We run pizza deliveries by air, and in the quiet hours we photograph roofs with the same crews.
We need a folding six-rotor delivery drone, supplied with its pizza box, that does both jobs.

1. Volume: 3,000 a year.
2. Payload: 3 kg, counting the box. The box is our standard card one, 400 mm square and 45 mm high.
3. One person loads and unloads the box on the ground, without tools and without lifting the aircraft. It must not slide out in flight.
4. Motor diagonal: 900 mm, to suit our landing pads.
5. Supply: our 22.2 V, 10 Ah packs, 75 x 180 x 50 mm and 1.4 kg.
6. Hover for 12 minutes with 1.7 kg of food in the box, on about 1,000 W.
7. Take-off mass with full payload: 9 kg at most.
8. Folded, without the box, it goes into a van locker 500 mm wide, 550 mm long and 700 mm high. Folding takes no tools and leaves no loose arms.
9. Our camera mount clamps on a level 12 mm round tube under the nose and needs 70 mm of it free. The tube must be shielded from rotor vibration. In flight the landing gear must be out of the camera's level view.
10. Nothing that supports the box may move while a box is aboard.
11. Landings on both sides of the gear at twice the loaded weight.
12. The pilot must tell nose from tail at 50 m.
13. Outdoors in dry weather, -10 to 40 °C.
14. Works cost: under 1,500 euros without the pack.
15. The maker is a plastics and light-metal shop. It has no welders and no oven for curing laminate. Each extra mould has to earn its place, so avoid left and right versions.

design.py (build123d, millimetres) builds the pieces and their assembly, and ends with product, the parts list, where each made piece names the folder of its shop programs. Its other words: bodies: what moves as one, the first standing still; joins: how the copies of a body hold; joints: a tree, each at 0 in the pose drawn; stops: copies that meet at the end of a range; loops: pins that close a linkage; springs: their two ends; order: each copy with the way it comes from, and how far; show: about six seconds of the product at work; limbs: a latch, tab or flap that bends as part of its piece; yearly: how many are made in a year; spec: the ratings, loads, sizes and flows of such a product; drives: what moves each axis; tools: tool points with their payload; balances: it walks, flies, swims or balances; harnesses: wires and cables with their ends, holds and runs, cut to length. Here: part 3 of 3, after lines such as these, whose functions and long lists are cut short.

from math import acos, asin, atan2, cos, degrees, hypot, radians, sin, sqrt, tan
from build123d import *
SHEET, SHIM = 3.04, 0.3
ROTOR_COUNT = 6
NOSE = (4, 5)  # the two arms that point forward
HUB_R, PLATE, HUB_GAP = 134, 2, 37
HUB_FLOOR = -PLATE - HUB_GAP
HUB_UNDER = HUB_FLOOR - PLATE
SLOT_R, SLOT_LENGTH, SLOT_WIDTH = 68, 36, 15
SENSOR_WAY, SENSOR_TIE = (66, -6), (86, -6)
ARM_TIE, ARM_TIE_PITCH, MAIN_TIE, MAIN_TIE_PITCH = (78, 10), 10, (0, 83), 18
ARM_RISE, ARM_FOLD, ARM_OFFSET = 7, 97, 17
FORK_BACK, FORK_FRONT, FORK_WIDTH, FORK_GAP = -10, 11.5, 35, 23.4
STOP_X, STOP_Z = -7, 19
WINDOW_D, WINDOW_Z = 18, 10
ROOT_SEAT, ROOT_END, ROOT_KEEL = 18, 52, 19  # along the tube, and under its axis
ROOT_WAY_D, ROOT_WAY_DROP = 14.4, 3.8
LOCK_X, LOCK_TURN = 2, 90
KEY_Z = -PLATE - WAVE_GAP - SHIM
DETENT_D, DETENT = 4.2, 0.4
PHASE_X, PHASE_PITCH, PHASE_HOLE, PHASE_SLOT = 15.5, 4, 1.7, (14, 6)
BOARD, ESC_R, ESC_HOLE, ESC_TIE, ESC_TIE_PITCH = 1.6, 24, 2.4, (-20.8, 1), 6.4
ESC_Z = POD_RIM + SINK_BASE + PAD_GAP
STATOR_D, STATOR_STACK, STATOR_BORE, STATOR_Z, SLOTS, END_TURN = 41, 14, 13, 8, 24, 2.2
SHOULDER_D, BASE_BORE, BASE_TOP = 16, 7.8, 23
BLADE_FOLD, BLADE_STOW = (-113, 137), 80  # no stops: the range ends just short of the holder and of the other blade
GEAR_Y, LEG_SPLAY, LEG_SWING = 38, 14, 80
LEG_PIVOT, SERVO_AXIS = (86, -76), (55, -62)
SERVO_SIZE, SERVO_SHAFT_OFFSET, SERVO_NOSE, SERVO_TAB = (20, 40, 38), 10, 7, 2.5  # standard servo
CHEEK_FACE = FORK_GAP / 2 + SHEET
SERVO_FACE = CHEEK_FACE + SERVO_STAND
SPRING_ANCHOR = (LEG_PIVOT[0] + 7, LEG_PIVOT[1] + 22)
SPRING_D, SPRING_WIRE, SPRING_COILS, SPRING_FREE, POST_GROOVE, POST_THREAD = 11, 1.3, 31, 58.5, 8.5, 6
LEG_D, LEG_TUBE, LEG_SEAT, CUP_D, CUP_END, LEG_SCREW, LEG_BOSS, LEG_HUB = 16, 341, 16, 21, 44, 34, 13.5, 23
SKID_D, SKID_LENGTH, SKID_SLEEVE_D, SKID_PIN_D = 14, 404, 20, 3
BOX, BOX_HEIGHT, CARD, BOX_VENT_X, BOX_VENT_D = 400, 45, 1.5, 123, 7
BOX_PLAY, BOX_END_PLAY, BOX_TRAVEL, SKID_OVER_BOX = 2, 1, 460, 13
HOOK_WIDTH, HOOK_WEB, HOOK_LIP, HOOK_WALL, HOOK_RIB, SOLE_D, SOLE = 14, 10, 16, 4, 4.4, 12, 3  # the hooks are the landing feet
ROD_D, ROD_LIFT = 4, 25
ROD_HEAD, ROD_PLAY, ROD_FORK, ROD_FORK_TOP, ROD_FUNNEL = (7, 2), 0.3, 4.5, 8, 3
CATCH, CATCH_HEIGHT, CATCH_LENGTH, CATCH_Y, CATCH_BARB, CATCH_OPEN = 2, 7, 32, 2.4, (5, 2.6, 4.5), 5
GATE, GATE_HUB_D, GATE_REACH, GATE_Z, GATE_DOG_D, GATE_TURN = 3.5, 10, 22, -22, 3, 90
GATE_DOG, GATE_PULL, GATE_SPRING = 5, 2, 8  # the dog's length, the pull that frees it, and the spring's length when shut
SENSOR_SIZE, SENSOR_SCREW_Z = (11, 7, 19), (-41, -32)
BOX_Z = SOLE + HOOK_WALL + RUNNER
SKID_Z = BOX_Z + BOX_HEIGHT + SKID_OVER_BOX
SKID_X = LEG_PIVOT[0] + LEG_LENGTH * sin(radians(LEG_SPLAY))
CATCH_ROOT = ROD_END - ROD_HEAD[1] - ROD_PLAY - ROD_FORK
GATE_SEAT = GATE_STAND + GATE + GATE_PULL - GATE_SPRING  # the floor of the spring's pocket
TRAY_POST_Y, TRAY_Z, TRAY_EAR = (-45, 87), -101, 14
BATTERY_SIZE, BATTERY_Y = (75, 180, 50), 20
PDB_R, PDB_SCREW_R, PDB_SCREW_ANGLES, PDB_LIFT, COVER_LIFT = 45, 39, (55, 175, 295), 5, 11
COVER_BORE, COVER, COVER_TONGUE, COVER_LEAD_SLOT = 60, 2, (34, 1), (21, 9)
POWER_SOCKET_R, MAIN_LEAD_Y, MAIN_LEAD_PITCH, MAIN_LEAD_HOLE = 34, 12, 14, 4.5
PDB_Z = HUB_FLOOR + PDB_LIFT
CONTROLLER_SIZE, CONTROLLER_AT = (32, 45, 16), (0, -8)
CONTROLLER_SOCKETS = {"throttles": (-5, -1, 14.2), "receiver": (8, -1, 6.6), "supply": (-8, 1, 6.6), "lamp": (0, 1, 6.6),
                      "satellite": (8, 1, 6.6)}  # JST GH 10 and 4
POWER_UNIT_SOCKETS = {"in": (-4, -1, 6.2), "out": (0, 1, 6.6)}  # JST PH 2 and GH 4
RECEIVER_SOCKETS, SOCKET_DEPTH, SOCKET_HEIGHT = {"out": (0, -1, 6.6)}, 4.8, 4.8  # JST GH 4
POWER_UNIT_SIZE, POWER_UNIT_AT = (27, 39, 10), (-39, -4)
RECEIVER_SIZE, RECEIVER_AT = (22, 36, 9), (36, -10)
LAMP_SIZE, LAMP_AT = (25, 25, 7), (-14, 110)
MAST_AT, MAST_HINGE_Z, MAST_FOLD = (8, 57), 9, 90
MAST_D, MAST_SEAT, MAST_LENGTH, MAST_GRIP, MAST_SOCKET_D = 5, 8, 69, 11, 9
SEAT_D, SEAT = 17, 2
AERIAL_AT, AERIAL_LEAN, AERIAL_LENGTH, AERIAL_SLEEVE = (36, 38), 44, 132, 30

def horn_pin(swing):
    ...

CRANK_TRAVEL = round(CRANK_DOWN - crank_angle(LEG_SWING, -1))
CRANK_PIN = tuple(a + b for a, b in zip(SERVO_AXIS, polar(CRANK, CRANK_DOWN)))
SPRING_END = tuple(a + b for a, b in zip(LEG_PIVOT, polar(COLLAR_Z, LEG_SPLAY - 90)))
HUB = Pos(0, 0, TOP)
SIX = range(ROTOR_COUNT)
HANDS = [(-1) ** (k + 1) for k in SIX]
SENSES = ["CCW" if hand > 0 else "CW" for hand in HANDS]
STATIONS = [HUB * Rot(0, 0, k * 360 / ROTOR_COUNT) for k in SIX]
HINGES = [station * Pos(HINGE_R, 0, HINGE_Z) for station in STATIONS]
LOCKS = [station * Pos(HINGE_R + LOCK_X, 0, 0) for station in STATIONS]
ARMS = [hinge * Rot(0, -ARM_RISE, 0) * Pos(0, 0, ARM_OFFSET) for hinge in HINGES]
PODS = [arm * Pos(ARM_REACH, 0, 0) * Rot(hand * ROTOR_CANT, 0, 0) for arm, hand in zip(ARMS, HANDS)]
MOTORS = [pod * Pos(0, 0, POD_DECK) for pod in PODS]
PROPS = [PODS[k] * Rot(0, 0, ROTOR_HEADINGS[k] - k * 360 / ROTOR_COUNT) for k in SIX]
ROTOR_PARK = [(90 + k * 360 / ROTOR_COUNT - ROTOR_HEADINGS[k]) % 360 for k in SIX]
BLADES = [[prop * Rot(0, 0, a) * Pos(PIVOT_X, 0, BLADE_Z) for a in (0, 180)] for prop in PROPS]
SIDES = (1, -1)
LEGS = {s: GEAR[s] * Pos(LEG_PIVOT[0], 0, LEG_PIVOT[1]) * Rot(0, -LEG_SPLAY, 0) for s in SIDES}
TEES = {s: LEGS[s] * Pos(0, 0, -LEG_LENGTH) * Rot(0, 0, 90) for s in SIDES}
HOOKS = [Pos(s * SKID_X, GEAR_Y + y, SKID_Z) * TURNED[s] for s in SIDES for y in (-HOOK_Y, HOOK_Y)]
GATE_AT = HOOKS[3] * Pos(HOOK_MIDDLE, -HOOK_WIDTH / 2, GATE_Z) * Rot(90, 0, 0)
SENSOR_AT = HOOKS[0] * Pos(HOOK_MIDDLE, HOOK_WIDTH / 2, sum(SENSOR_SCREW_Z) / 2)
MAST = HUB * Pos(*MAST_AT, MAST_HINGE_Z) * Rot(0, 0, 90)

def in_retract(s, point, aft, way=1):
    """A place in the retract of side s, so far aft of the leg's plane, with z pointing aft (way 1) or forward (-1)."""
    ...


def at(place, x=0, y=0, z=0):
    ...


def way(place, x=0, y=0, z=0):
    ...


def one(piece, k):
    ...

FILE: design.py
def some(piece, count, k=0):
    """The copies of a piece that belong to unit k, which has count of them."""
    return [one(piece, k * count + j) for j in range(count)]


def of_arm(piece, k):
    return one("Nose " + piece.lower(), NOSE.index(k)) if k in NOSE else one(piece, k)


def blades_of(k):
    return some(f"Propeller blade {SENSES[k]}", 2, k // 2)


def locked(screw):
    return screw + " screw, thread lock"


def unlocked(n):
    """Arm n ready to fold: its lock open and its blades laid along it."""
    return {f"lock {n}.slide": DETENT, f"lock {n}.turn": LOCK_TURN, f"blade fold {n}a": BLADE_STOW, f"blade fold {n}b": -BLADE_STOW}


def put(copies, direction, travel=40):
    return {"put": [copies] if isinstance(copies, str) else copies, "from": direction, "travel": travel}


def made(folder, material, finish, **more):
    return {"folder": folder, "material": material, "finish": finish, **more}


def bought(name, material, finish, grams, **more):
    return {"bought": name, "material": material, "finish": finish, "grams": grams, **more}


def thread(male, start, end):
    return {"male": male, "d": 3, "pitch": 0.5, "from": [0, 0, start], "to": [0, 0, end]}


CARBON, NYLON, DIE_CAST, SHEET_ALLOY = "phenolic laminate", "PA6-GF30", "aluminium A380", "aluminium 6061-T6"
BLACK, RED, ORANGE, WEAVE, BLACK_METAL = "#1c1d1f plastic", "#c8201e plastic", "#f2641e plastic", "#2a2c30 plastic", "#202124 paint"
LINK_ALLOY, SPRING_STRIP, ANODISED = "aluminium 7075-T6", "stainless spring steel 301", "#202124 anodised"
X, Y, Z, LEFT, FRONT, BELOW = [1, 0, 0], [0, 1, 0], [0, 0, 1], [-1, 0, 0], [0, -1, 0], [0, 0, -1]
COVER_SCREW = "Cover screw, nylon patch"  # liquid thread lock would crack the polycarbonate cover
CATCHES_OPEN = {f"rod catch {k + 1}": CATCH_OPEN for k in range(len(HOOKS))}
RODS_OUT = {"front rod": ROD_LIFT, "rear rod": ROD_LIFT}
GATE_OPEN = {"gate.slide": GATE_PULL, "gate.turn": -GATE_TURN}
MOTOR = "frameless brushless outrunner motor 4114, 24 coils, 22 magnets, 400 rpm/V, 22.2 V 500 W"
SERVO = "standard servo 6 V 2 N m, 2.5 A stalled, 180 degrees, metal spur gears 300:1, with potentiometer"

pieces = {
    "Upper plate": made("upper_plate", CARBON, "#4a4e54 plastic"),
    "Lower plate": made("lower_plate", CARBON, WEAVE),
    "Hinge fork": made("hinge_fork", "aluminium 6061-T6", ANODISED),
    "Pivot sleeve": made("pivot_sleeve", "stainless steel 303", "stainless steel"),
    "Lock lever": made("lock_lever", NYLON, "#e0261f plastic"),
    "Lock pin": made("lock_pin", "cold-heading steel C10C", "zinc steel"),
    "Arm root": made("arm_root", NYLON, BLACK),
    "Nose arm root": made("arm_root", NYLON, RED),
    "Arm tube CCW": made("arm_tube_ccw", CARBON, WEAVE),
    "Arm tube CW": made("arm_tube_cw", CARBON, WEAVE),
    "Nose arm tube CCW": made("arm_tube_ccw", CARBON, ORANGE),
    "Nose arm tube CW": made("arm_tube_cw", CARBON, ORANGE),
    "Motor pod": made("motor_pod", NYLON, BLACK),
    "Nose motor pod": made("motor_pod", NYLON, RED),
    "Speed controller": made("speed_controller", "FR4", "green plastic"),
    "Thermal pad": made("thermal_pad", "silicone", "grey rubber"),
    "Lamp lens": made("lamp_lens", "PC", "clear"),
    "Heat sink": made("heat_sink", DIE_CAST, "aluminium"),
    "Motor base": made("motor_base", DIE_CAST, BLACK_METAL),
    "Motor bell": made("motor_bell", DIE_CAST, BLACK_METAL),
    "Motor shaft": made("motor_shaft", "stainless steel 420", "stainless steel"),
    "Propeller hub": made("blade_holder", SHEET_ALLOY, ANODISED),
    "Hub cap": made("blade_cap", SHEET_ALLOY, ANODISED),
    "Propeller blade CCW": made("blade_ccw", NYLON, "#55595e plastic"),
    "Propeller blade CW": made("blade_cw", NYLON, "#55595e plastic"),
    "Retract block": made("retract_block", "aluminium 6061-T6", ANODISED),
    "Front cheek": made("servo_cheek", SHEET_ALLOY, ANODISED),
    "Rear cheek": made("spring_cheek", SHEET_ALLOY, ANODISED),
    "Crank shaft": made("crank_shaft", "stainless steel 303", "stainless steel"),
    "Servo crank": made("servo_crank", SHEET_ALLOY, "aluminium"),
    "Retract link": made("retract_link", LINK_ALLOY, "aluminium"),
    "Link pin": made("link_pin", "cold-heading steel C10C", "zinc steel"),
    "Leg socket": made("leg_socket", DIE_CAST, BLACK_METAL),
    "Leg tube": made("leg_tube", CARBON, WEAVE),
    "Leg collar": made("spring_collar", NYLON, BLACK),
    "Leg spring": made("leg_spring", "stainless steel 304", "stainless steel"),
    "Skid tee": made("skid_tee", NYLON, BLACK),
    "Skid tube": made("skid_tube", CARBON, WEAVE),
    "Skid pad": made("skid_pad", "rubber EPDM", "black rubber"),
    "Box hook": made("box_hook", NYLON, BLACK),
    "Right runner": made("right_runner", SPRING_STRIP, "blackened steel"),
    "Left runner": made("left_runner", SPRING_STRIP, "blackened steel"),
    "Box gate": made("box_gate", NYLON, BLACK),
    "Tie rod": made("tie_rod", "aluminium 5052-H32", ANODISED),
    "Pizza box": made("pizza_box", "card", "#c62f2c paint"),
    "Bracket hanger": made("rail_hanger", NYLON, BLACK),
    "Damper": made("rail_damper", "rubber EPDM", "grey rubber"),
    "Bracket tube": made("bracket_rail", CARBON, WEAVE),
    "Gimbal clamp": made("gimbal_clamp", NYLON, BLACK),
    "Cross tube": made("cross_tube", CARBON, WEAVE),
    "Tray post": made("tray_post", NYLON, BLACK),
    "Battery tray": made("battery_tray", CARBON, WEAVE),
    "Power board": made("power_board", "FR4", "green plastic"),
    "Terminal cover": made("terminal_cover", "PC V0", BLACK),
    "Mast foot": made("mast_foot", NYLON, BLACK),
    "Mast knuckle": made("mast_knuckle", NYLON, BLACK),
    "Mast rod": made("mast_rod", CARBON, WEAVE),
    "Mast head": made("antenna_seat", NYLON, BLACK),
    "Motor stator": bought(MOTOR, "copper", "copper", 92),  # copper coils on a steel stack
    "Motor rotor ring": bought(MOTOR, "steel", BLACK_METAL, 35),
    "Servo case": bought(SERVO, NYLON, BLACK, 56),
    "Servo output": bought(SERVO, "stainless steel 304", "stainless steel", 4),
    "Box sensor": bought("photoelectric proximity sensor, range 30 mm, 10 to 30 V 20 mA, PNP dark-on, IP67, with lead", "ABS", "#b9bcc0 plastic", 3),
    "Battery": bought("LiPo battery 6S 22.2 V 10 Ah 25C with anti-spark plug", "PVC", "#22384e plastic", 1400),
    "Battery strap": bought("hook-and-loop webbing strap 20 x 300", "fabric", "black fabric", 6),
    "Flight controller": bought("flight controller 5 V with gyroscopes, accelerometers and barometer", "ABS", "#2e3033 plastic", 27),
    "Power unit": bought("power management unit, 7 to 26 V in, 5 V 3 A out", "ABS", "#b9bcc0 plastic", 28),
    "Radio receiver": bought("radio receiver and data link 2.4 GHz 5 V", "ABS", "#8c9095 plastic", 12),
    "Status lamp": bought("LED status lamp module 5 V 1 W", "PC", "#9a9ea3 plastic", 13),
    "Satellite antenna": bought("GPS receiver with antenna and compass 5 V", "ASA", "white plastic", 30),
    "Aerial": bought("whip aerial 2.4 GHz with sleeve dipole, stick-on base and lead", "ASA", "#d8dadc plastic", 5),
    "Anchor post": bought("anchor post for tension springs M3 x 13", "stainless steel 304", "stainless steel", 1.5, threads=[thread(True, 0, -POST_THREAD)]),
    "Wave washer": bought("light wave spring 5.3 x 10 x 0.2, free height 1.5, 15 N at 0.9", SPRING_STRIP, "stainless steel", 0.1),
    "Lock shim": bought("shim ring DIN 988 5 x 10 x 0.3", "stainless steel 304", "stainless steel", 0.14),
    "Hinge washer": bought("self-adhesive rubber washer 6.4 x 12 x 1, 70 Shore A", "rubber EPDM", "black rubber", 0.1),
    "Bearing wave washer": bought("bearing preload wave spring 6.5 x 8.8 x 0.1, 3 waves, free height 1, 7 N at 0.3", SPRING_STRIP, "stainless steel", 0.02),
    "Bearing shim": bought("shim ring 4.1 x 5.6 x 0.3", "stainless steel 304", "stainless steel", 0.03),
    "Arm rivet": bought("blind rivet ISO 15983 3 x 8, grip 3 to 5", "stainless steel 304", "stainless steel", 0.5, set=True),
    "Runner rivet": bought("blind rivet ISO 15983 3 x 16, grip 10.5 to 12.5", "stainless steel 304", "stainless steel", 0.8, set=True),
    "Servo spacer": bought("round spacer 3.2 x 6 x 10", "aluminium 6061-T6", "aluminium", 0.55),
    "Blade wave washer": bought("light wave spring 6.2 x 10 x 0.2, free height 1.3, 20 N at 0.5", SPRING_STRIP, "stainless steel", 0.1),
    "Gate spring": bought("compression spring 4.4 x 5.8, wire 0.7, free length 13, 15 N at 8", "stainless steel 304", "stainless steel", 0.35),
    "Blade bush": bought("round steel spacer 3.2 x 6 x 5", "stainless steel 303", "stainless steel", 0.8),
    "Friction washer": bought("nylon thrust washer 6.2 x 11 x 0.5", "PA6", "white plastic", 0.04),
    "Board spacer": bought("round spacer 3.2 x 6 x 5", "PA6", "white plastic", 0.1),
    "Cover standoff": bought("hexagon standoff M3 x 11, tapped through", "aluminium 6061-T6", "aluminium", 0.7, threads=[thread(False, COVER_LIFT, 0)]),
    **{name: {"bought": size} for size, names in {
        "BEARING 684": ["Bearing outer ring", "Bearing inner ring"],
        "ISO7380 M3x8": [COVER_SCREW, *(locked(place) for place in ("Upper plate", "Lower plate", "Motor", "Hub", "Retract", "Cheek", "Leg"))],
        "ISO7380 M3x10": ["Mast foot screw"],
        "ISO7380 M3x12": [locked("Pivot"), locked("Board"), "Mast hinge screw"],
        "ISO7380 M3x16": [locked("Servo")],
        "ISO4762 M4x45": ["Gate screw"],
        "ISO4762 M4x35": [locked("Hinge"), "Leg pivot screw"],
        "ISO4762 M2.5x8": [locked("Tee")],
        "TAPPING 2.2x9.5": ["Pod screw", "Clamp screw"],
        "TAPPING 2.2x13": ["Sensor screw"],
        "TAPPING 2.9x9.5": ["Hanger screw", "Tray screw"],
        "ISO10511 M3": ["Mast nut"],
        "ISO10511 M4": ["Leg pivot nut", "Gate nut"],
        "DIN6799 3.2": ["Shaft circlip", "Link circlip"],
        "ISO2338 3x20": ["Skid pin"],
        "FOOT 12x3": ["Rubber sole"],
    }.items() for name in names},
}

bodies, joins, joints, stops, loops, springs, drives = {"hub": ["Lower plate-1"]}, [], [], [], [], [], []
arm_steps, arm_fitting, lock_steps, propeller_steps, retract_steps, leg_steps = [], [], [], [], [], []

for k in SIX:
    n, hinge, axis, under = k + 1, HINGES[k], way(PODS[k], z=1), way(PODS[k], z=-1)
    outward, inward, across, back_across = way(ARMS[k], x=1), way(ARMS[k], x=-1), way(hinge, y=1), way(hinge, y=-1)
    root_k, pod_k = of_arm("Arm root", k), of_arm("Motor pod", k)
    tube_k = f"Nose arm tube {SENSES[k]}-1" if k in NOSE else one(f"Arm tube {SENSES[k]}", k // 2)
    outers, inners, rivets = some("Bearing outer ring", 2, k), some("Bearing inner ring", 2, k), some("Arm rivet", 4, k)
    bushes, washers, waves = (some(piece, 2, k) for piece in ("Blade bush", "Friction washer", "Blade wave washer"))
    brakes = some("Hinge washer", 2, k)
    bodies[f"lock {n}"] = [one("Lock lever", k), one("Lock pin", k), one("Lock shim", k)]
    bodies[f"arm {n}"] = [root_k, tube_k, pod_k, *brakes, *rivets, *outers, *some("Pod screw", 3, k), *some(locked("Motor"), 4, k),
                          *(one(piece, k) for piece in ("Speed controller", "Thermal pad", "Lamp lens", "Heat sink", "Motor base", "Motor stator", "Bearing wave washer"))]
    bodies[f"rotor {n}"] = [*(one(piece, k) for piece in ("Motor bell", "Motor rotor ring", "Motor shaft", "Shaft circlip", "Propeller hub", "Hub cap")),
                            one("Bearing shim", k),
                            *inners, *bushes, *washers, *waves, *some(locked("Hub"), 2, k), *some(locked("Pivot"), 2, k)]
    joins += [[one("Lock pin", k), one("Lock lever", k), "press"], [tube_k, root_k, "glue"], [tube_k, pod_k, "glue"],
              [one("Motor stator", k), one("Motor base", k), "glue"], [one("Motor rotor ring", k), one("Motor bell", k), "glue"],
              [one("Motor shaft", k), one("Motor bell", k), "press"], *([one(piece, k), one("Heat sink", k), "glue"] for piece in ("Thermal pad", "Lamp lens")),
              [outers[0], one("Motor base", k), "press"], *([copy, root_k, "glue"] for copy in brakes),
              *([inner, one("Motor shaft", k), "press"] for inner in inners)]
    joints += [
        {"name": f"lock {n}", "type": "turn-slide", "on": "hub", "moves": f"lock {n}", "at": at(LOCKS[k]), "axis": Z,
         "range": {"slide": [0, DETENT], "turn": [0, LOCK_TURN]}, "after": {f"lock {n}.slide": DETENT}, "holds_by": [one("Lock lever", k), "Upper plate-1"]},
        {"name": f"arm fold {n}", "type": "hinge", "on": "hub", "moves": f"arm {n}", "at": at(hinge), "axis": across, "range": [0, ARM_FOLD],
         "holds_by": [one("Lock pin", k), root_k],  # locked when raised; elsewhere the rubber washers brake it
         "after": {f"rotor {n}": ROTOR_PARK[k], **unlocked(n)}},
        {"name": f"rotor {n}", "type": "hinge", "on": f"arm {n}", "moves": f"rotor {n}", "at": at(MOTORS[k], z=BASE_TOP / 2), "axis": axis}]
    for letter, blade, place, friction in zip("ab", blades_of(k), BLADES[k], waves):
        bodies[f"blade {n}{letter}"] = [blade]
        joints.append({"name": f"blade fold {n}{letter}", "type": "hinge", "on": f"rotor {n}", "moves": f"blade {n}{letter}", "at": at(place),
                       "axis": axis, "range": sorted(HANDS[k] * end for end in BLADE_FOLD), "holds_by": [friction, blade]})
    springs.append({"copy": one("Wave washer", k), "from": [f"lock {n}", at(LOCKS[k], z=KEY_Z + SHIM)], "to": ["hub", at(LOCKS[k], z=-PLATE)]})
    stops += [*({"joint": f"arm fold {n}", "at": end, "between": [root_k, one("Hinge fork", k)]} for end in (0, ARM_FOLD)),
              *({"joint": f"lock {n}.turn", "at": end, "between": [one("Lock lever", k), "Upper plate-1"]} for end in (0, LOCK_TURN))]
    drives.append({"joint": f"rotor {n}", "by": [one("Motor stator", k), one("Motor rotor ring", k)], "rated": 0.4, "peak": 0.55, "speed": 39000})
    lock_steps += [{"group": f"lock pin {n}", "steps": [{"put": [one("Lock pin", k)]}, put(one("Lock shim", k), Z), put(one("Wave washer", k), Z)]},
                   put(f"@lock pin {n}", BELOW), put(one("Lock lever", k), Z)]
    arm_steps += [
        {"group": f"bell {n}", "steps": [{"put": [one("Motor bell", k)]}, put(one("Motor shaft", k), axis), put([outers[1], inners[1]], under),
                                         put(one("Motor rotor ring", k), under)]},
        {"group": f"motor {n}", "steps": [
            {"put": [one("Motor base", k)]}, put([outers[0], inners[0]], under), put(one("Bearing wave washer", k), axis), put(one("Motor stator", k), axis),
            put(f"@bell {n}", axis), put(one("Bearing shim", k), under), put(one("Shaft circlip", k), way(PROPS[k], x=-1))]},
        {"group": f"arm {n}", "steps": [
            {"put": [tube_k]}, put(root_k, inward, 60), put(pod_k, outward), put(rivets[:2], back_across, 20), put(rivets[2:], across, 20),
            put(f"@motor {n}", axis), put(some(locked("Motor"), 4, k), under), put(one("Speed controller", k), under),
            {"group": f"pod cover {n}", "steps": [{"put": [one("Heat sink", k)]}, put(one("Thermal pad", k), axis), put(one("Lamp lens", k), axis)]},
            put(f"@pod cover {n}", under), put(some("Pod screw", 3, k), under), put(brakes[0], back_across), put(brakes[1], across)]}]
    arm_fitting += [put(f"@arm {n}", way(hinge, x=1)), put(one("Pivot sleeve", k), back_across), put(one(locked("Hinge"), k), back_across)]
    propeller_steps += [put(copies, axis) for copies in (one("Propeller hub", k), some(locked("Hub"), 2, k), bushes, washers, blades_of(k), waves,
                                                         one("Hub cap", k), some(locked("Pivot"), 2, k))]

for k, (s, side) in enumerate(zip(SIDES, ("right", "left"))):
    axis, down = [0, -s, 0], way(LEGS[s], z=-1)
    pins, clips, posts, pads, hooks = (some(piece, 2, k) for piece in ("Link pin", "Link circlip", "Anchor post", "Skid pad", "Box hook"))
    leg_screws, tee_screws, cheek_screws = some(locked("Leg"), 2, k), some(locked("Tee"), 2, k), some(locked("Cheek"), 4, k)
    links, hook_pins, soles, runner_rivets = (some(piece, 2, k) for piece in ("Retract link", "Skid pin", "Rubber sole", "Runner rivet"))
    tee_k, tee_pin, runner_k = one("Skid tee", k), one("Skid pin", len(HOOKS) + k), f"{side.capitalize()} runner-1"
    bodies[f"{side} crank"] = [*(one(piece, k) for piece in ("Servo output", "Crank shaft", "Servo crank")), pins[0], clips[0]]
    bodies[f"{side} link"] = links
    bodies[f"{side} gear"] = [*(one(piece, k) for piece in ("Leg socket", "Leg tube", "Leg collar", "Skid tube")), tee_k, tee_pin, runner_k,
                              pins[1], clips[1], posts[1], *pads, *hooks, *hook_pins, *soles, *runner_rivets, *leg_screws, *tee_screws]
    joins += [[one("Crank shaft", k), one("Servo crank", k), "press"],
              *([one("Leg tube", k), one(piece, k), "glue"] for piece in ("Leg socket", "Leg collar", "Skid tee")),
              *([one("Skid tube", k), copy, "glue"] for copy in (tee_k, *hooks)), *([pad, one("Skid tube", k), "press"] for pad in pads),
              *([pin, copy, "glue"] for pin, copy in zip((tee_pin, *hook_pins), (tee_k, *hooks))), *([*pair, "glue"] for pair in zip(soles, hooks))]
    joints += [
        {"name": f"{side} retract", "type": "hinge", "on": "hub", "moves": f"{side} crank", "at": at(in_retract(s, SERVO_AXIS, -FORK_GAP / 2)),
         "axis": [0, s, 0], "range": [0, CRANK_TRAVEL], "after": {**GATE_OPEN, "box": BOX_TRAVEL, **CATCHES_OPEN, **RODS_OUT}},
        {"name": f"{side} link", "type": "hinge", "on": f"{side} crank", "moves": f"{side} link", "at": at(in_retract(s, CRANK_PIN, 0)), "axis": axis},
        {"name": f"{side} gear", "type": "hinge", "on": "hub", "moves": f"{side} gear", "at": at(LEGS[s]), "axis": axis}]
    loops.append({"between": [f"{side} link", f"{side} gear"], "at": at(in_retract(s, horn_pin(0), 0)), "axis": axis})
    stops.append({"joint": f"{side} retract", "at": 0, "between": [one("Servo crank", k), one("Retract block", k)]})
    springs.append({"copy": one("Leg spring", k), "from": [f"{side} gear", at(in_retract(s, SPRING_END, CHEEK_FACE + POST_GROOVE))],
                    "to": ["hub", at(in_retract(s, SPRING_ANCHOR, CHEEK_FACE + POST_GROOVE))]})
    drives.append({"joint": f"{side} retract", "by": [one("Servo case", k), one("Servo output", k)], "rated": 1, "peak": 2, "speed": 60})
    retract_steps += [
        {"group": f"{side} crank", "steps": [{"put": [one("Crank shaft", k)]}, put(one("Servo crank", k), Y)]},
        {"group": f"{side} linkage", "steps": [
            {"put": [links[0]]}, put(pins, Y), put(f"@{side} crank", FRONT), put(one("Leg socket", k), FRONT), put(links[1], FRONT),
            *(put(clip, BELOW, 8) for clip in clips)]},
        {"group": f"{side} retract", "steps": [
            {"put": [one("Retract block", k)]}, put(one("Front cheek", k), FRONT), put(cheek_screws[:2], FRONT), put(f"@{side} linkage", Y),
            put(one("Rear cheek", k), Y), put(one("Pivot sleeve", ROTOR_COUNT + k), Y), put(cheek_screws[2:], Y),
            put(one("Leg pivot screw", k), Y), put(one("Leg pivot nut", k), FRONT), put(posts[0], Y), put(some("Servo spacer", 4, k), FRONT),
            put([one("Servo case", k), one("Servo output", k)], FRONT), put(some(locked("Servo"), 4, k), FRONT)]},
        put(f"@{side} retract", BELOW), put(some(locked("Retract"), 4, k), Z)]
    leg_steps += [
        {"group": f"{side} leg", "steps": [
            {"put": [tee_k]}, put(one("Skid tube", k), Y, SKID_LENGTH), put(tee_pin, way(TEES[s], y=1)), put(hooks[0], FRONT), put(hooks[1], Y),
            put(hook_pins, Z), put(runner_k, [-s, 0, 0]), put(runner_rivets, [-s, 0, 0]), put(soles, BELOW),
            put(pads[0], FRONT), put(pads[1], Y), put(one("Leg tube", k), way(LEGS[s], z=1)),
            *(put(screw, way(TEES[s], y=-w)) for screw, w in zip(tee_screws, SIDES)), put(one("Leg collar", k), way(LEGS[s], z=1), 90), put(posts[1], Y)]},
        put(f"@{side} leg", down), *(put(screw, way(LEGS[s], y=-w), 20) for screw, w in zip(leg_screws, SIDES)), put(one("Leg spring", k), Y, 20)]

bracket_steps = []
for k, side in enumerate(("right", "left")):
    hangers, dampers, clamps, tray_posts = (some(piece, 2, k) for piece in ("Bracket hanger", "Damper", "Gimbal clamp", "Tray post"))
    joins += [[copy, one("Bracket tube", k), "clamp"] for copy in clamps + tray_posts] + [[copy, one("Bracket tube", k), "press"] for copy in dampers]
    joins.append(["Cross tube-1", clamps[0], "glue"])
    bracket_steps += [
        *({"group": f"{side} hanger {j + 1}", "steps": [{"put": [hangers[j]]}, put(dampers[j], Y)]} for j in range(2)),
        {"group": f"{side} rail", "steps": [
            {"put": [one("Bracket tube", k)]}, put(clamps[1], FRONT, 100), put(tray_posts[0], FRONT, 100), put(f"@{side} hanger 1", FRONT),
            put(clamps[0], FRONT), put(f"@{side} hanger 2", Y), put(tray_posts[1], Y)]}]

MODULES = ["Flight controller-1", "Power unit-1", "Radio receiver-1", "Status lamp-1", "Aerial-1"]
bodies |= {"mast": ["Mast knuckle-1", "Mast rod-1", "Mast head-1", "Satellite antenna-1"], "box": ["Pizza box-1"],
           "front rod": ["Tie rod-1"], "rear rod": ["Tie rod-2"], "gate": ["Box gate-1"]}
bodies["right gear"] += ["Box sensor-1", *some("Sensor screw", 2)]
bodies["left gear"] += ["Gate screw-1", "Gate nut-1"]
springs.append({"copy": "Gate spring-1", "from": ["gate", at(GATE_AT, z=GATE_SEAT)],
                "to": ["left gear", at(GATE_AT, z=GATE_SEAT + GATE_SPRING)]})
limbs = [{"name": name, "of": one("Box hook", k), "box": [[CATCH_ROOT - CATCH_LENGTH - 1, -1, -CATCH_HEIGHT], [CATCH_ROOT - 0.1, HOOK_WIDTH / 2, CATCH_HEIGHT]],
          "at": at(HOOKS[k], CATCH_ROOT, CATCH_Y + CATCH / 2), "axis": BELOW, "range": [0, CATCH_OPEN]} for k, name in enumerate(CATCHES_OPEN)]
joins += [["Mast rod-1", "Mast knuckle-1", "glue"], ["Mast rod-1", "Mast head-1", "glue"], ["Satellite antenna-1", "Mast head-1", "glue"],
          *([module, "Upper plate-1", "glue"] for module in MODULES),  # these and the antenna stick on double-sided foam tape
          *([copy, held, "tie"] for copy in some("Battery strap", 2) for held in ("Battery-1", "Battery tray-1"))]  # hook and loop
joints += [
    {"name": "mast fold", "type": "hinge", "on": "hub", "moves": "mast", "at": at(MAST), "axis": LEFT, "range": [0, MAST_FOLD],
     "holds_by": ["Mast foot-1", "Mast knuckle-1"]},  # clamped by screw and lock nut; laid flat it has no stop
    {"name": "box", "type": "slide", "on": "hub", "moves": "box", "at": [0, GEAR_Y, BOX_Z], "axis": Y, "range": [0, BOX_TRAVEL],
     "comes_out": True, "after": {**GATE_OPEN}, "holds_by": ["Box gate-1", "Pizza box-1"]},
    *({"name": name, "type": "slide", "on": "hub", "moves": name, "at": at(HOOKS[k], CATCH_ROOT + ROD_FORK / 2), "axis": Z, "range": [0, ROD_LIFT],
       "comes_out": True, "after": {f"rod catch {k + j}": CATCH_OPEN for j in (1, 3)}, "holds_by": "hand"}  # seated, the catches keep it
      for k, name in enumerate(RODS_OUT)),
    {"name": "gate", "type": "turn-slide", "on": "left gear", "moves": "gate", "at": at(GATE_AT), "axis": Y,
     "range": {"slide": [0, GATE_PULL], "turn": [-GATE_TURN, 0]}, "after": {"gate.slide": GATE_PULL}, "holds_by": ["Box gate-1", "Box hook-4"]}]
stops += [{"joint": "mast fold", "at": 0, "between": ["Mast knuckle-1", "Mast foot-1"]},
          *({"joint": name, "at": 0, "between": [one("Tie rod", k), one("Box hook", k)]} for k, name in enumerate(RODS_OUT)),
          {"joint": "gate.slide", "at": GATE_PULL, "between": ["Box gate-1", "Gate screw-1"]},
          *({"joint": "gate.turn", "at": end, "between": ["Box gate-1", "Box hook-4"]} for end in (0, -GATE_TURN))]

order = [
    *arm_steps, *bracket_steps,
    {"group": "bracket", "steps": [{"put": ["@right rail"]}, put("Cross tube-1", LEFT), put("@left rail", LEFT), put("Battery tray-1", Z, 80),
                                   put(some("Tray screw", 4), Z, 80),
                                   *(put(some("Clamp screw", 2, k) + some("Clamp screw", 2, 2 + k), [s, 0, 0]) for k, s in enumerate(SIDES))]},
    {"group": "mast", "steps": [{"put": ["Mast knuckle-1"]}, put("Mast rod-1", Z), put("Mast head-1", Z), put("Satellite antenna-1", Z)]},
    {"group": "upper deck", "steps": [{"put": ["Upper plate-1"]}, put("Mast foot-1", Z), put(some("Mast foot screw", 2), Z), put(some("Mast nut", 2), BELOW),
                                      *(put(module, Z) for module in MODULES), put("@mast", Z), put("Mast hinge screw-1", LEFT), put("Mast nut-3", X), *lock_steps]},
    {"put": ["Lower plate-1"]}, put(some("Hinge fork", 6), Z), put(some(locked("Lower plate"), 24), BELOW),
    put(some(locked("Board"), 3), BELOW), put(some("Board spacer", 3), Z), put("Power board-1", Z), put(some("Cover standoff", 3), Z),
    put("Terminal cover-1", Z), put(some(COVER_SCREW, 3), Z),
    *retract_steps, put("@bracket", BELOW, 120), put(some("Hanger screw", 8), Z), *leg_steps,
    put("Box sensor-1", Y), put(some("Sensor screw", 2), Y), *arm_fitting,
    put("@upper deck", Z), put(some(locked("Upper plate"), 24), Z), *propeller_steps,
    put("Battery-1", Y, 220), {"put": some("Battery strap", 2), "in_place": "tied"}, put(some("Tie rod", 2), Z, 2 * ROD_LIFT), put("Pizza box-1", Y, BOX_TRAVEL),
    put("Box gate-1", Y), put("Gate spring-1", Y), put("Gate screw-1", Y, 60), put("Gate nut-1", FRONT)]


def socket(ref, board="Power board-1", **more):
    return {"board": board, "ref": ref, **more}


def module_socket(copy, centre, size, place, plug, **more):
    x, end, _ = place
    return {"on": copy, "by": plug, "at": at(HUB * Pos(centre), x, end * size[1] / 2, size[2] / 2), "out": [0, end, 0], "row": X, **more}


def controller_socket(name, pins=4, **more):
    return module_socket("Flight controller-1", CONTROLLER_AT, CONTROLLER_SIZE, CONTROLLER_SOCKETS[name], f"JST GH {pins}",
                         keyed="the three bus sockets behind are alike; the receiver lead reaches its own only", **more)


def straight_through(size, *cores):
    """Wires from end a to end b, pin to like pin; each core is (net, colour, amps)."""
    return [[net, f"a.{pin}", f"b.{pin}", f"{size} {colour} silicone", amps] for pin, (net, colour, amps) in enumerate(cores, 1)]


def can_bus(amps):
    return straight_through("AWG28", ("+5V", "red", amps), ("CANH", "white", 0.02), ("CANL", "yellow", 0.02), ("GND", "black", amps))


# Rails: VBAT, 22.2 V from the battery by the main lead: 30 A hovering empty, 60 A at 8.4 kg, 120 A for seconds.
#        VAUX, VBAT behind a 2 A fuse, feeds the power unit alone: 0.9 A at its full +5V, 3 A.
#        VGEAR, VBAT behind a 3 A fuse, feeds the converter for +6V, 5 A: 1.7 A with both servos stalled at 2.5 A.
#        SERVO1 and SERVO2, +6V behind a resettable 1.1 A fuse each. VSENSOR, VBAT behind a resettable 0.1 A fuse.
# Motors 1 to 6: each on the speed controller in its pod by the motor leads; that takes VBAT and its throttle by the arm loom.
# Retract servos: +6V and their pulses from the power board by the servo leads. All pulses come from the flight controller by the throttle loom.
# Box sensor: VSENSOR by the sensor lead. Its output EMPTY enables the converter, so the legs stay locked down while a box is aboard.
# Satellite receiver with compass, status lamp and the power unit's voltage sensor: CAN and +5V by their leads. Radio receiver: serial by its lead.
# Stop: the pilot disarms by radio, and the main lead's two plugs cut every rail.
# A flight pack has no fuse or cut-off, which would drop the aircraft; the flight controller lands it when the voltage runs low.
MOTOR_AMPS, SERVO_AMPS = 10, 1
PHASE_LOOP = ((10, 5, -2), (2, 16, -3), (-8, 6, -3), (0, -3, -4))  # slack for soldering, laid between the capacitors
ARMS_FITTED = one(locked("Hinge"), ROTOR_COUNT - 1)
COVER_TOP = PDB_Z + BOARD + COVER_LIFT + COVER
MAIN_PLUG = {"by": "bullet", "at": at(HUB, 0, HUB_R - 2, HUB_FLOOR + 3.8), "row": LEFT, "pitch": MAIN_LEAD_PITCH, "amps": 150, "mm2": 10, "keyed": "pin on plus, socket on minus"}
MAIN_WIRES = straight_through("AWG8", ("VBAT", "red", ROTOR_COUNT * MOTOR_AMPS), ("GND", "black", ROTOR_COUNT * MOTOR_AMPS))
harnesses = [
    {"name": "Main lead", "after": "Power board-1",  # its solder joints are sealed with silicone on both sides of the board
     "ends": {"a": socket("J1", out=Z), "b": {**MAIN_PLUG, "on": "Lower plate-1", "out": FRONT, "mates": "Battery lead.b"}},
     "holds": {"tie": {"tie": "Lower plate-1", "at": at(HUB, *MAIN_TIE, HUB_FLOOR + 5.4), "along": Y}},
     "runs": [["a", 94, at(HUB, 0, 34, -11), "tie", 36, "b"]], "wires": MAIN_WIRES},
    {"name": "Battery lead", "after": "Battery-1",
     "ends": {"a": {"on": "Battery-1", "by": "lead", "at": at(HUB, 0, BATTERY_Y + BATTERY_SIZE[1] / 2, TRAY_Z + 17), "out": Y, "row": LEFT, "pitch": MAIN_LEAD_PITCH},
              "b": {**MAIN_PLUG, "on": "Lower plate-1", "out": Y, "mates": "Main lead.b"}},
     "runs": [["a", 115, at(HUB, 0, HUB_R + 10, TRAY_Z + 16), at(HUB, 0, HUB_R + 36, TRAY_Z + 40), "b"]], "wires": MAIN_WIRES},
    {"name": "Throttle loom", "after": ARMS_FITTED,
     "ends": {"a": socket("J2"), "b": controller_socket("throttles", 10, after="@upper deck")},
     "holds": {"tape": {"by": "tape", "on": "Terminal cover-1", "at": at(HUB, 0, 4 - PDB_R, COVER_TOP + 2), "along": FRONT}},
     "runs": [{"via": ["a", 27, at(HUB, 0, -28, COVER_TOP + 5), "tape", 80, at(HUB, -2, -SLOT_R, -6), at(HUB, -4, -54, 8), "b"], "cover": "braid"}],
     "wires": straight_through("AWG28", *((f"M{k + 1}", "white", 0.01) for k in SIX), ("GEAR1", "orange", 0.01), ("GEAR2", "orange", 0.01),
                               ("GND", "black", 0.04), ("GND", "black", 0.04))},
    {"name": "Auxiliary supply", "after": ARMS_FITTED,
     "ends": {"a": socket("J5"), "b": module_socket("Power unit-1", POWER_UNIT_AT, POWER_UNIT_SIZE, POWER_UNIT_SOCKETS["in"], "JST PH 2", after="@upper deck")},
     "holds": {"tape": {"by": "tape", "on": "Terminal cover-1", "at": at(HUB, -32, -22, COVER_TOP + 1.4), "along": way(HUB, -2, -3)}},
     "runs": [{"via": ["a", 28, at(HUB, -24, -10, COVER_TOP + 5), "tape", 70, at(HUB, -52, -44, -8), at(HUB, -48, -38, 6), "b"], "cover": "braid"}],
     "wires": straight_through("AWG24", ("VAUX", "red", 0.9), ("GND", "black", 0.9))},
    {"name": "Controller supply", "after": "Aerial-1",
     "ends": {"a": module_socket("Power unit-1", POWER_UNIT_AT, POWER_UNIT_SIZE, POWER_UNIT_SOCKETS["out"], "JST GH 4"), "b": controller_socket("supply")},
     "runs": [{"via": ["a", 50, at(HUB, -24, 34, 5), "b"], "cover": "twisted"}], "wires": can_bus(0.9)},
    {"name": "Receiver lead", "after": "Aerial-1",
     "ends": {"a": controller_socket("receiver"), "b": module_socket("Radio receiver-1", RECEIVER_AT, RECEIVER_SIZE, RECEIVER_SOCKETS["out"], "JST GH 4")},
     "runs": [{"via": ["a", 50, at(HUB, 22, -47, 5), "b"], "cover": "twisted"}],
     "wires": straight_through("AWG28", ("+5V", "red", 0.2), ("TX>RX", "green", 0.01), ("RX>TX", "blue", 0.01), ("GND", "black", 0.2))},
    {"name": "Aerial lead", "after": "Aerial-1",
     "ends": {"a": {"on": "Aerial-1", "by": "lead", "at": at(HUB * Pos(AERIAL_AT), 0, -5.7, 3), "out": FRONT},
              "b": {"on": "Radio receiver-1", "by": "U.FL", "at": at(HUB * Pos(RECEIVER_AT), 0, 13, RECEIVER_SIZE[2]), "out": Z, "exit": Y}},
     "runs": [["a", 30, "b"]], "cables": [{"kind": "coax", "d": 1.13, "from": "a", "to": "b", "amps": 0.05}]},
    {"name": "Lamp lead", "after": "Aerial-1",
     "ends": {"a": controller_socket("lamp"),
              "b": {"on": "Status lamp-1", "by": "lead", "at": at(HUB * Pos(LAMP_AT), 0, -LAMP_SIZE[1] / 2, 3), "out": FRONT, "row": X, "pitch": 1}},
     "holds": {"tape": {"by": "tape", "on": "Upper plate-1", "at": at(HUB, LAMP_AT[0], MAST_AT[1], 1.3), "along": Y}},
     "runs": [{"via": ["a", 45, "tape", 42, "b"], "cover": "twisted"}], "wires": can_bus(0.2)},
    {"name": "Satellite lead", "after": "Mast nut-3",
     "ends": {"a": controller_socket("satellite"),
              "b": {"on": "Satellite antenna-1", "by": "lead", "at": at(MAST, -11, 0, MAST_SEAT + MAST_LENGTH + SEAT), "out": BELOW, "row": X, "pitch": 1}},
     "holds": {"tie": {"tie": "Mast rod-1", "at": at(MAST, -MAST_D / 2 - 1.3, 0, 32), "along": Z}},
     "runs": [{"via": ["a", 80, at(MAST, -16, -8, 4), "tie", 50, "b"], "cover": "braid"}], "wires": can_bus(0.15)}]

for k in SIX:
    esc_k, motor_on, fitted = one("Speed controller", k), one(locked("Motor"), 4 * k), one(locked("Hinge"), k)
    phase_pads = (1, 2, 3)[::HANDS[k]]  # two leads are crossed on the clockwise motors
    harnesses += [
        {"name": f"Arm loom {k + 1}", "after": motor_on,
         "ends": {"power": socket(f"J{11 + k}", after=fitted, keyed="reaches its own socket only"),
                  "signal": socket(f"J{21 + k}", after=fitted, keyed="reaches its own socket only"),
                  "supply": socket("J1", esc_k, out=way(PODS[k], x=-1)), "throttle": socket("J2", esc_k, out=way(PODS[k], x=-1))},
         "holds": {"tie": {"tie": "Lower plate-1", "at": at(STATIONS[k], *ARM_TIE, HUB_FLOOR + 3.2), "along": way(STATIONS[k], x=1), "after": fitted},
                   "grip": {"tie": esc_k, "at": at(PODS[k], *ESC_TIE, ESC_Z + BOARD + 2.6), "along": way(PODS[k], x=1), "after": esc_k}},
         "runs": [["power", 27, "tie"], ["signal", 50, at(STATIONS[k], 55, 26, HUB_FLOOR + 4), "tie"],
                  {"via": ["tie", 385, at(HINGES[k], STOP_X, 0, WINDOW_Z), at(ARMS[k], ROOT_SEAT, 0, -ROOT_WAY_DROP), "grip"], "cover": "braid"},
                  ["grip", 8.5, "supply"], ["grip", 11, "throttle"]],
         "wires": [["VBAT", "power.2", "supply.1", "AWG16 red silicone", MOTOR_AMPS], ["GND", "power.1", "supply.2", "AWG16 black silicone", MOTOR_AMPS],
                   [f"M{k + 1}>PWM", "signal.1", "throttle.1", "AWG26 white silicone", 0.01],
                   ["GND>SGND", "signal.2", "throttle.2", "AWG26 brown silicone", 0.01]]},  # 100 ohms on the controller keep motor current out of it
        {"name": f"Motor leads {k + 1}", "after": motor_on,
         "ends": {"a": {"on": one("Motor stator", k), "by": "lead", "at": at(MOTORS[k], PHASE_X, 0, STATOR_Z - END_TURN), "out": way(PODS[k], z=-1),
                        "row": way(PODS[k], y=1), "pitch": PHASE_PITCH}, "b": socket("J3", esc_k, out=way(PODS[k], -2, 0, 1))},
         "runs": [{"via": ["a", 80, *(at(PODS[k], *point) for point in PHASE_LOOP), "b"], "cover": "braid"}],
         "wires": [[f"PH{'ABC'[pad - 1]}", f"a.{lead}", f"b.{pad}", f"AWG16 {colour} silicone", MOTOR_AMPS]
                   for lead, (pad, colour) in enumerate(zip(phase_pads, ("red", "yellow", "black")), 1)]}]

for k, (s, side) in enumerate(zip(SIDES, ("Right", "Left"))):
    gland = (s * SERVO_AXIS[0], GEAR_Y - SERVO_FACE + SERVO_NOSE - SERVO_SIZE[2], SERVO_AXIS[1] + 5)
    harnesses.append(
        {"name": f"{side} servo lead", "after": ARMS_FITTED,
         "ends": {"a": socket(f"J{3 + k}", keyed="reaches its own socket only"),
                  "b": {"on": one("Servo case", k), "by": "lead", "at": at(HUB, *gland), "out": FRONT, "row": X, "pitch": 1.4}},
         "holds": {"tape": {"by": "tape", "on": "Terminal cover-1", "at": at(HUB, s * 40, -5, COVER_TOP + 1.6), "along": way(HUB, 2 * s, -1)}},
         "runs": [{"via": ["a", 28, at(HUB, s * 28, 1, COVER_TOP + 6), "tape", 82, at(HUB, s * 58, -25, -25), at(HUB, s * 59, -32, HUB_UNDER), "b"], "cover": "braid"}],
         "wires": straight_through("AWG24", ("GND", "brown", SERVO_AMPS), (f"SERVO{k + 1}", "red", SERVO_AMPS), (f"GEAR{k + 1}", "orange", 0.01))})

SKID_TOP = Pos(SKID_X, GEAR_Y, SKID_Z + SKID_D / 2 + 1.4)
harnesses.append(
    {"name": "Sensor lead", "after": ARMS_FITTED,
     "ends": {"a": socket("J6"), "b": {"on": "Box sensor-1", "by": "lead", "at": at(SENSOR_AT, 1.5, SENSOR_SIZE[1] / 2, SENSOR_SIZE[2] / 2), "out": Z}},
     "holds": {"hub": {"tie": "Lower plate-1", "at": at(HUB, *SENSOR_TIE, HUB_UNDER - 1.4), "along": X},
               **{name: {"tie": "Leg tube-1", "at": at(LEGS[1], 0, -LEG_D / 2 - 1.4, -down), "along": way(LEGS[1], z=-1)}
                  for name, down in (("thigh", 60), ("knee", 185), ("ankle", 310))},
               **{name: {"tie": "Skid tube-1", "at": at(SKID_TOP, y=y), "along": FRONT} for name, y in (("heel", -45), ("toe", -125))}},
     "runs": [["a", 43, at(HUB, *SENSOR_WAY, HUB_FLOOR - PLATE / 2), "hub", 115, "thigh", 126, "knee", 126, "ankle", 72, "heel", 81, "toe", 80, "b"]],
     "cables": [{"kind": "3x0.08 robot cable", "d": 2.4, "from": "a", "to": "b",
                 "cores": [["EMPTY", "1", "1", "black", 0.01], ["GND", "2", "2", "blue", 0.02], ["VSENSOR", "3", "3", "brown", 0.02]]}]})


def spin(turns):
    return {f"rotor {k + 1}": HANDS[k] * 360 * turns + ROTOR_PARK[k] for k in SIX}


product = {
    "name": "Hexacopter delivery drone with pizza box",
    "yearly": 3000,
    "pieces": pieces, "bodies": bodies, "joins": joins, "joints": joints, "stops": stops, "loops": loops, "springs": springs, "limbs": limbs,
    "drives": drives, "order": order, "harnesses": harnesses,
    "tools": [{"on": "Pizza box-1", "at": [0, GEAR_Y, BOX_Z + CARD], "payload_kg": 3}],  # the 3 kg include the box
    "balances": True,
    "spec": {"grams": 5100,  # estimate: 3300 g airframe, 1400 g battery, 120 g modules and 280 g empty box with carrier
             "volts": 22.2, "watts": 1000, "run_hours": 0.2, "use": "outdoor", "celsius": [-10, 40]},  # watts and hours: hovering at 7.1 kg
    "show": [{"move": spin(4), "seconds": 1.4, "steady": True},
             {"move": {"gate.slide": GATE_PULL}, "seconds": 0.1},
             {"move": {"gate.turn": -GATE_TURN}, "seconds": 0.2},
             {"move": {"box": BOX_TRAVEL}, "seconds": 0.6},
             {"move": CATCHES_OPEN, "seconds": 0.1},
             {"move": RODS_OUT, "seconds": 0.2},
             {"move": {**spin(7), "right retract": CRANK_TRAVEL, "left retract": CRANK_TRAVEL}, "seconds": 1.2, "steady": True},
             {"move": {**spin(10), "right retract": 0, "left retract": 0}, "seconds": 1.1, "steady": True},
             # Packing up, by hand.
             {"move": {**dict.fromkeys(RODS_OUT, 0), **{f"lock {k + 1}.slide": DETENT for k in SIX}}, "seconds": 0.2},
             {"move": {**dict.fromkeys(CATCHES_OPEN, 0), **{joint: angle for k in SIX for joint, angle in unlocked(k + 1).items()}}, "seconds": 0.5},
             {"move": {f"arm fold {k + 1}": ARM_FOLD for k in SIX}, "seconds": 1}],
}
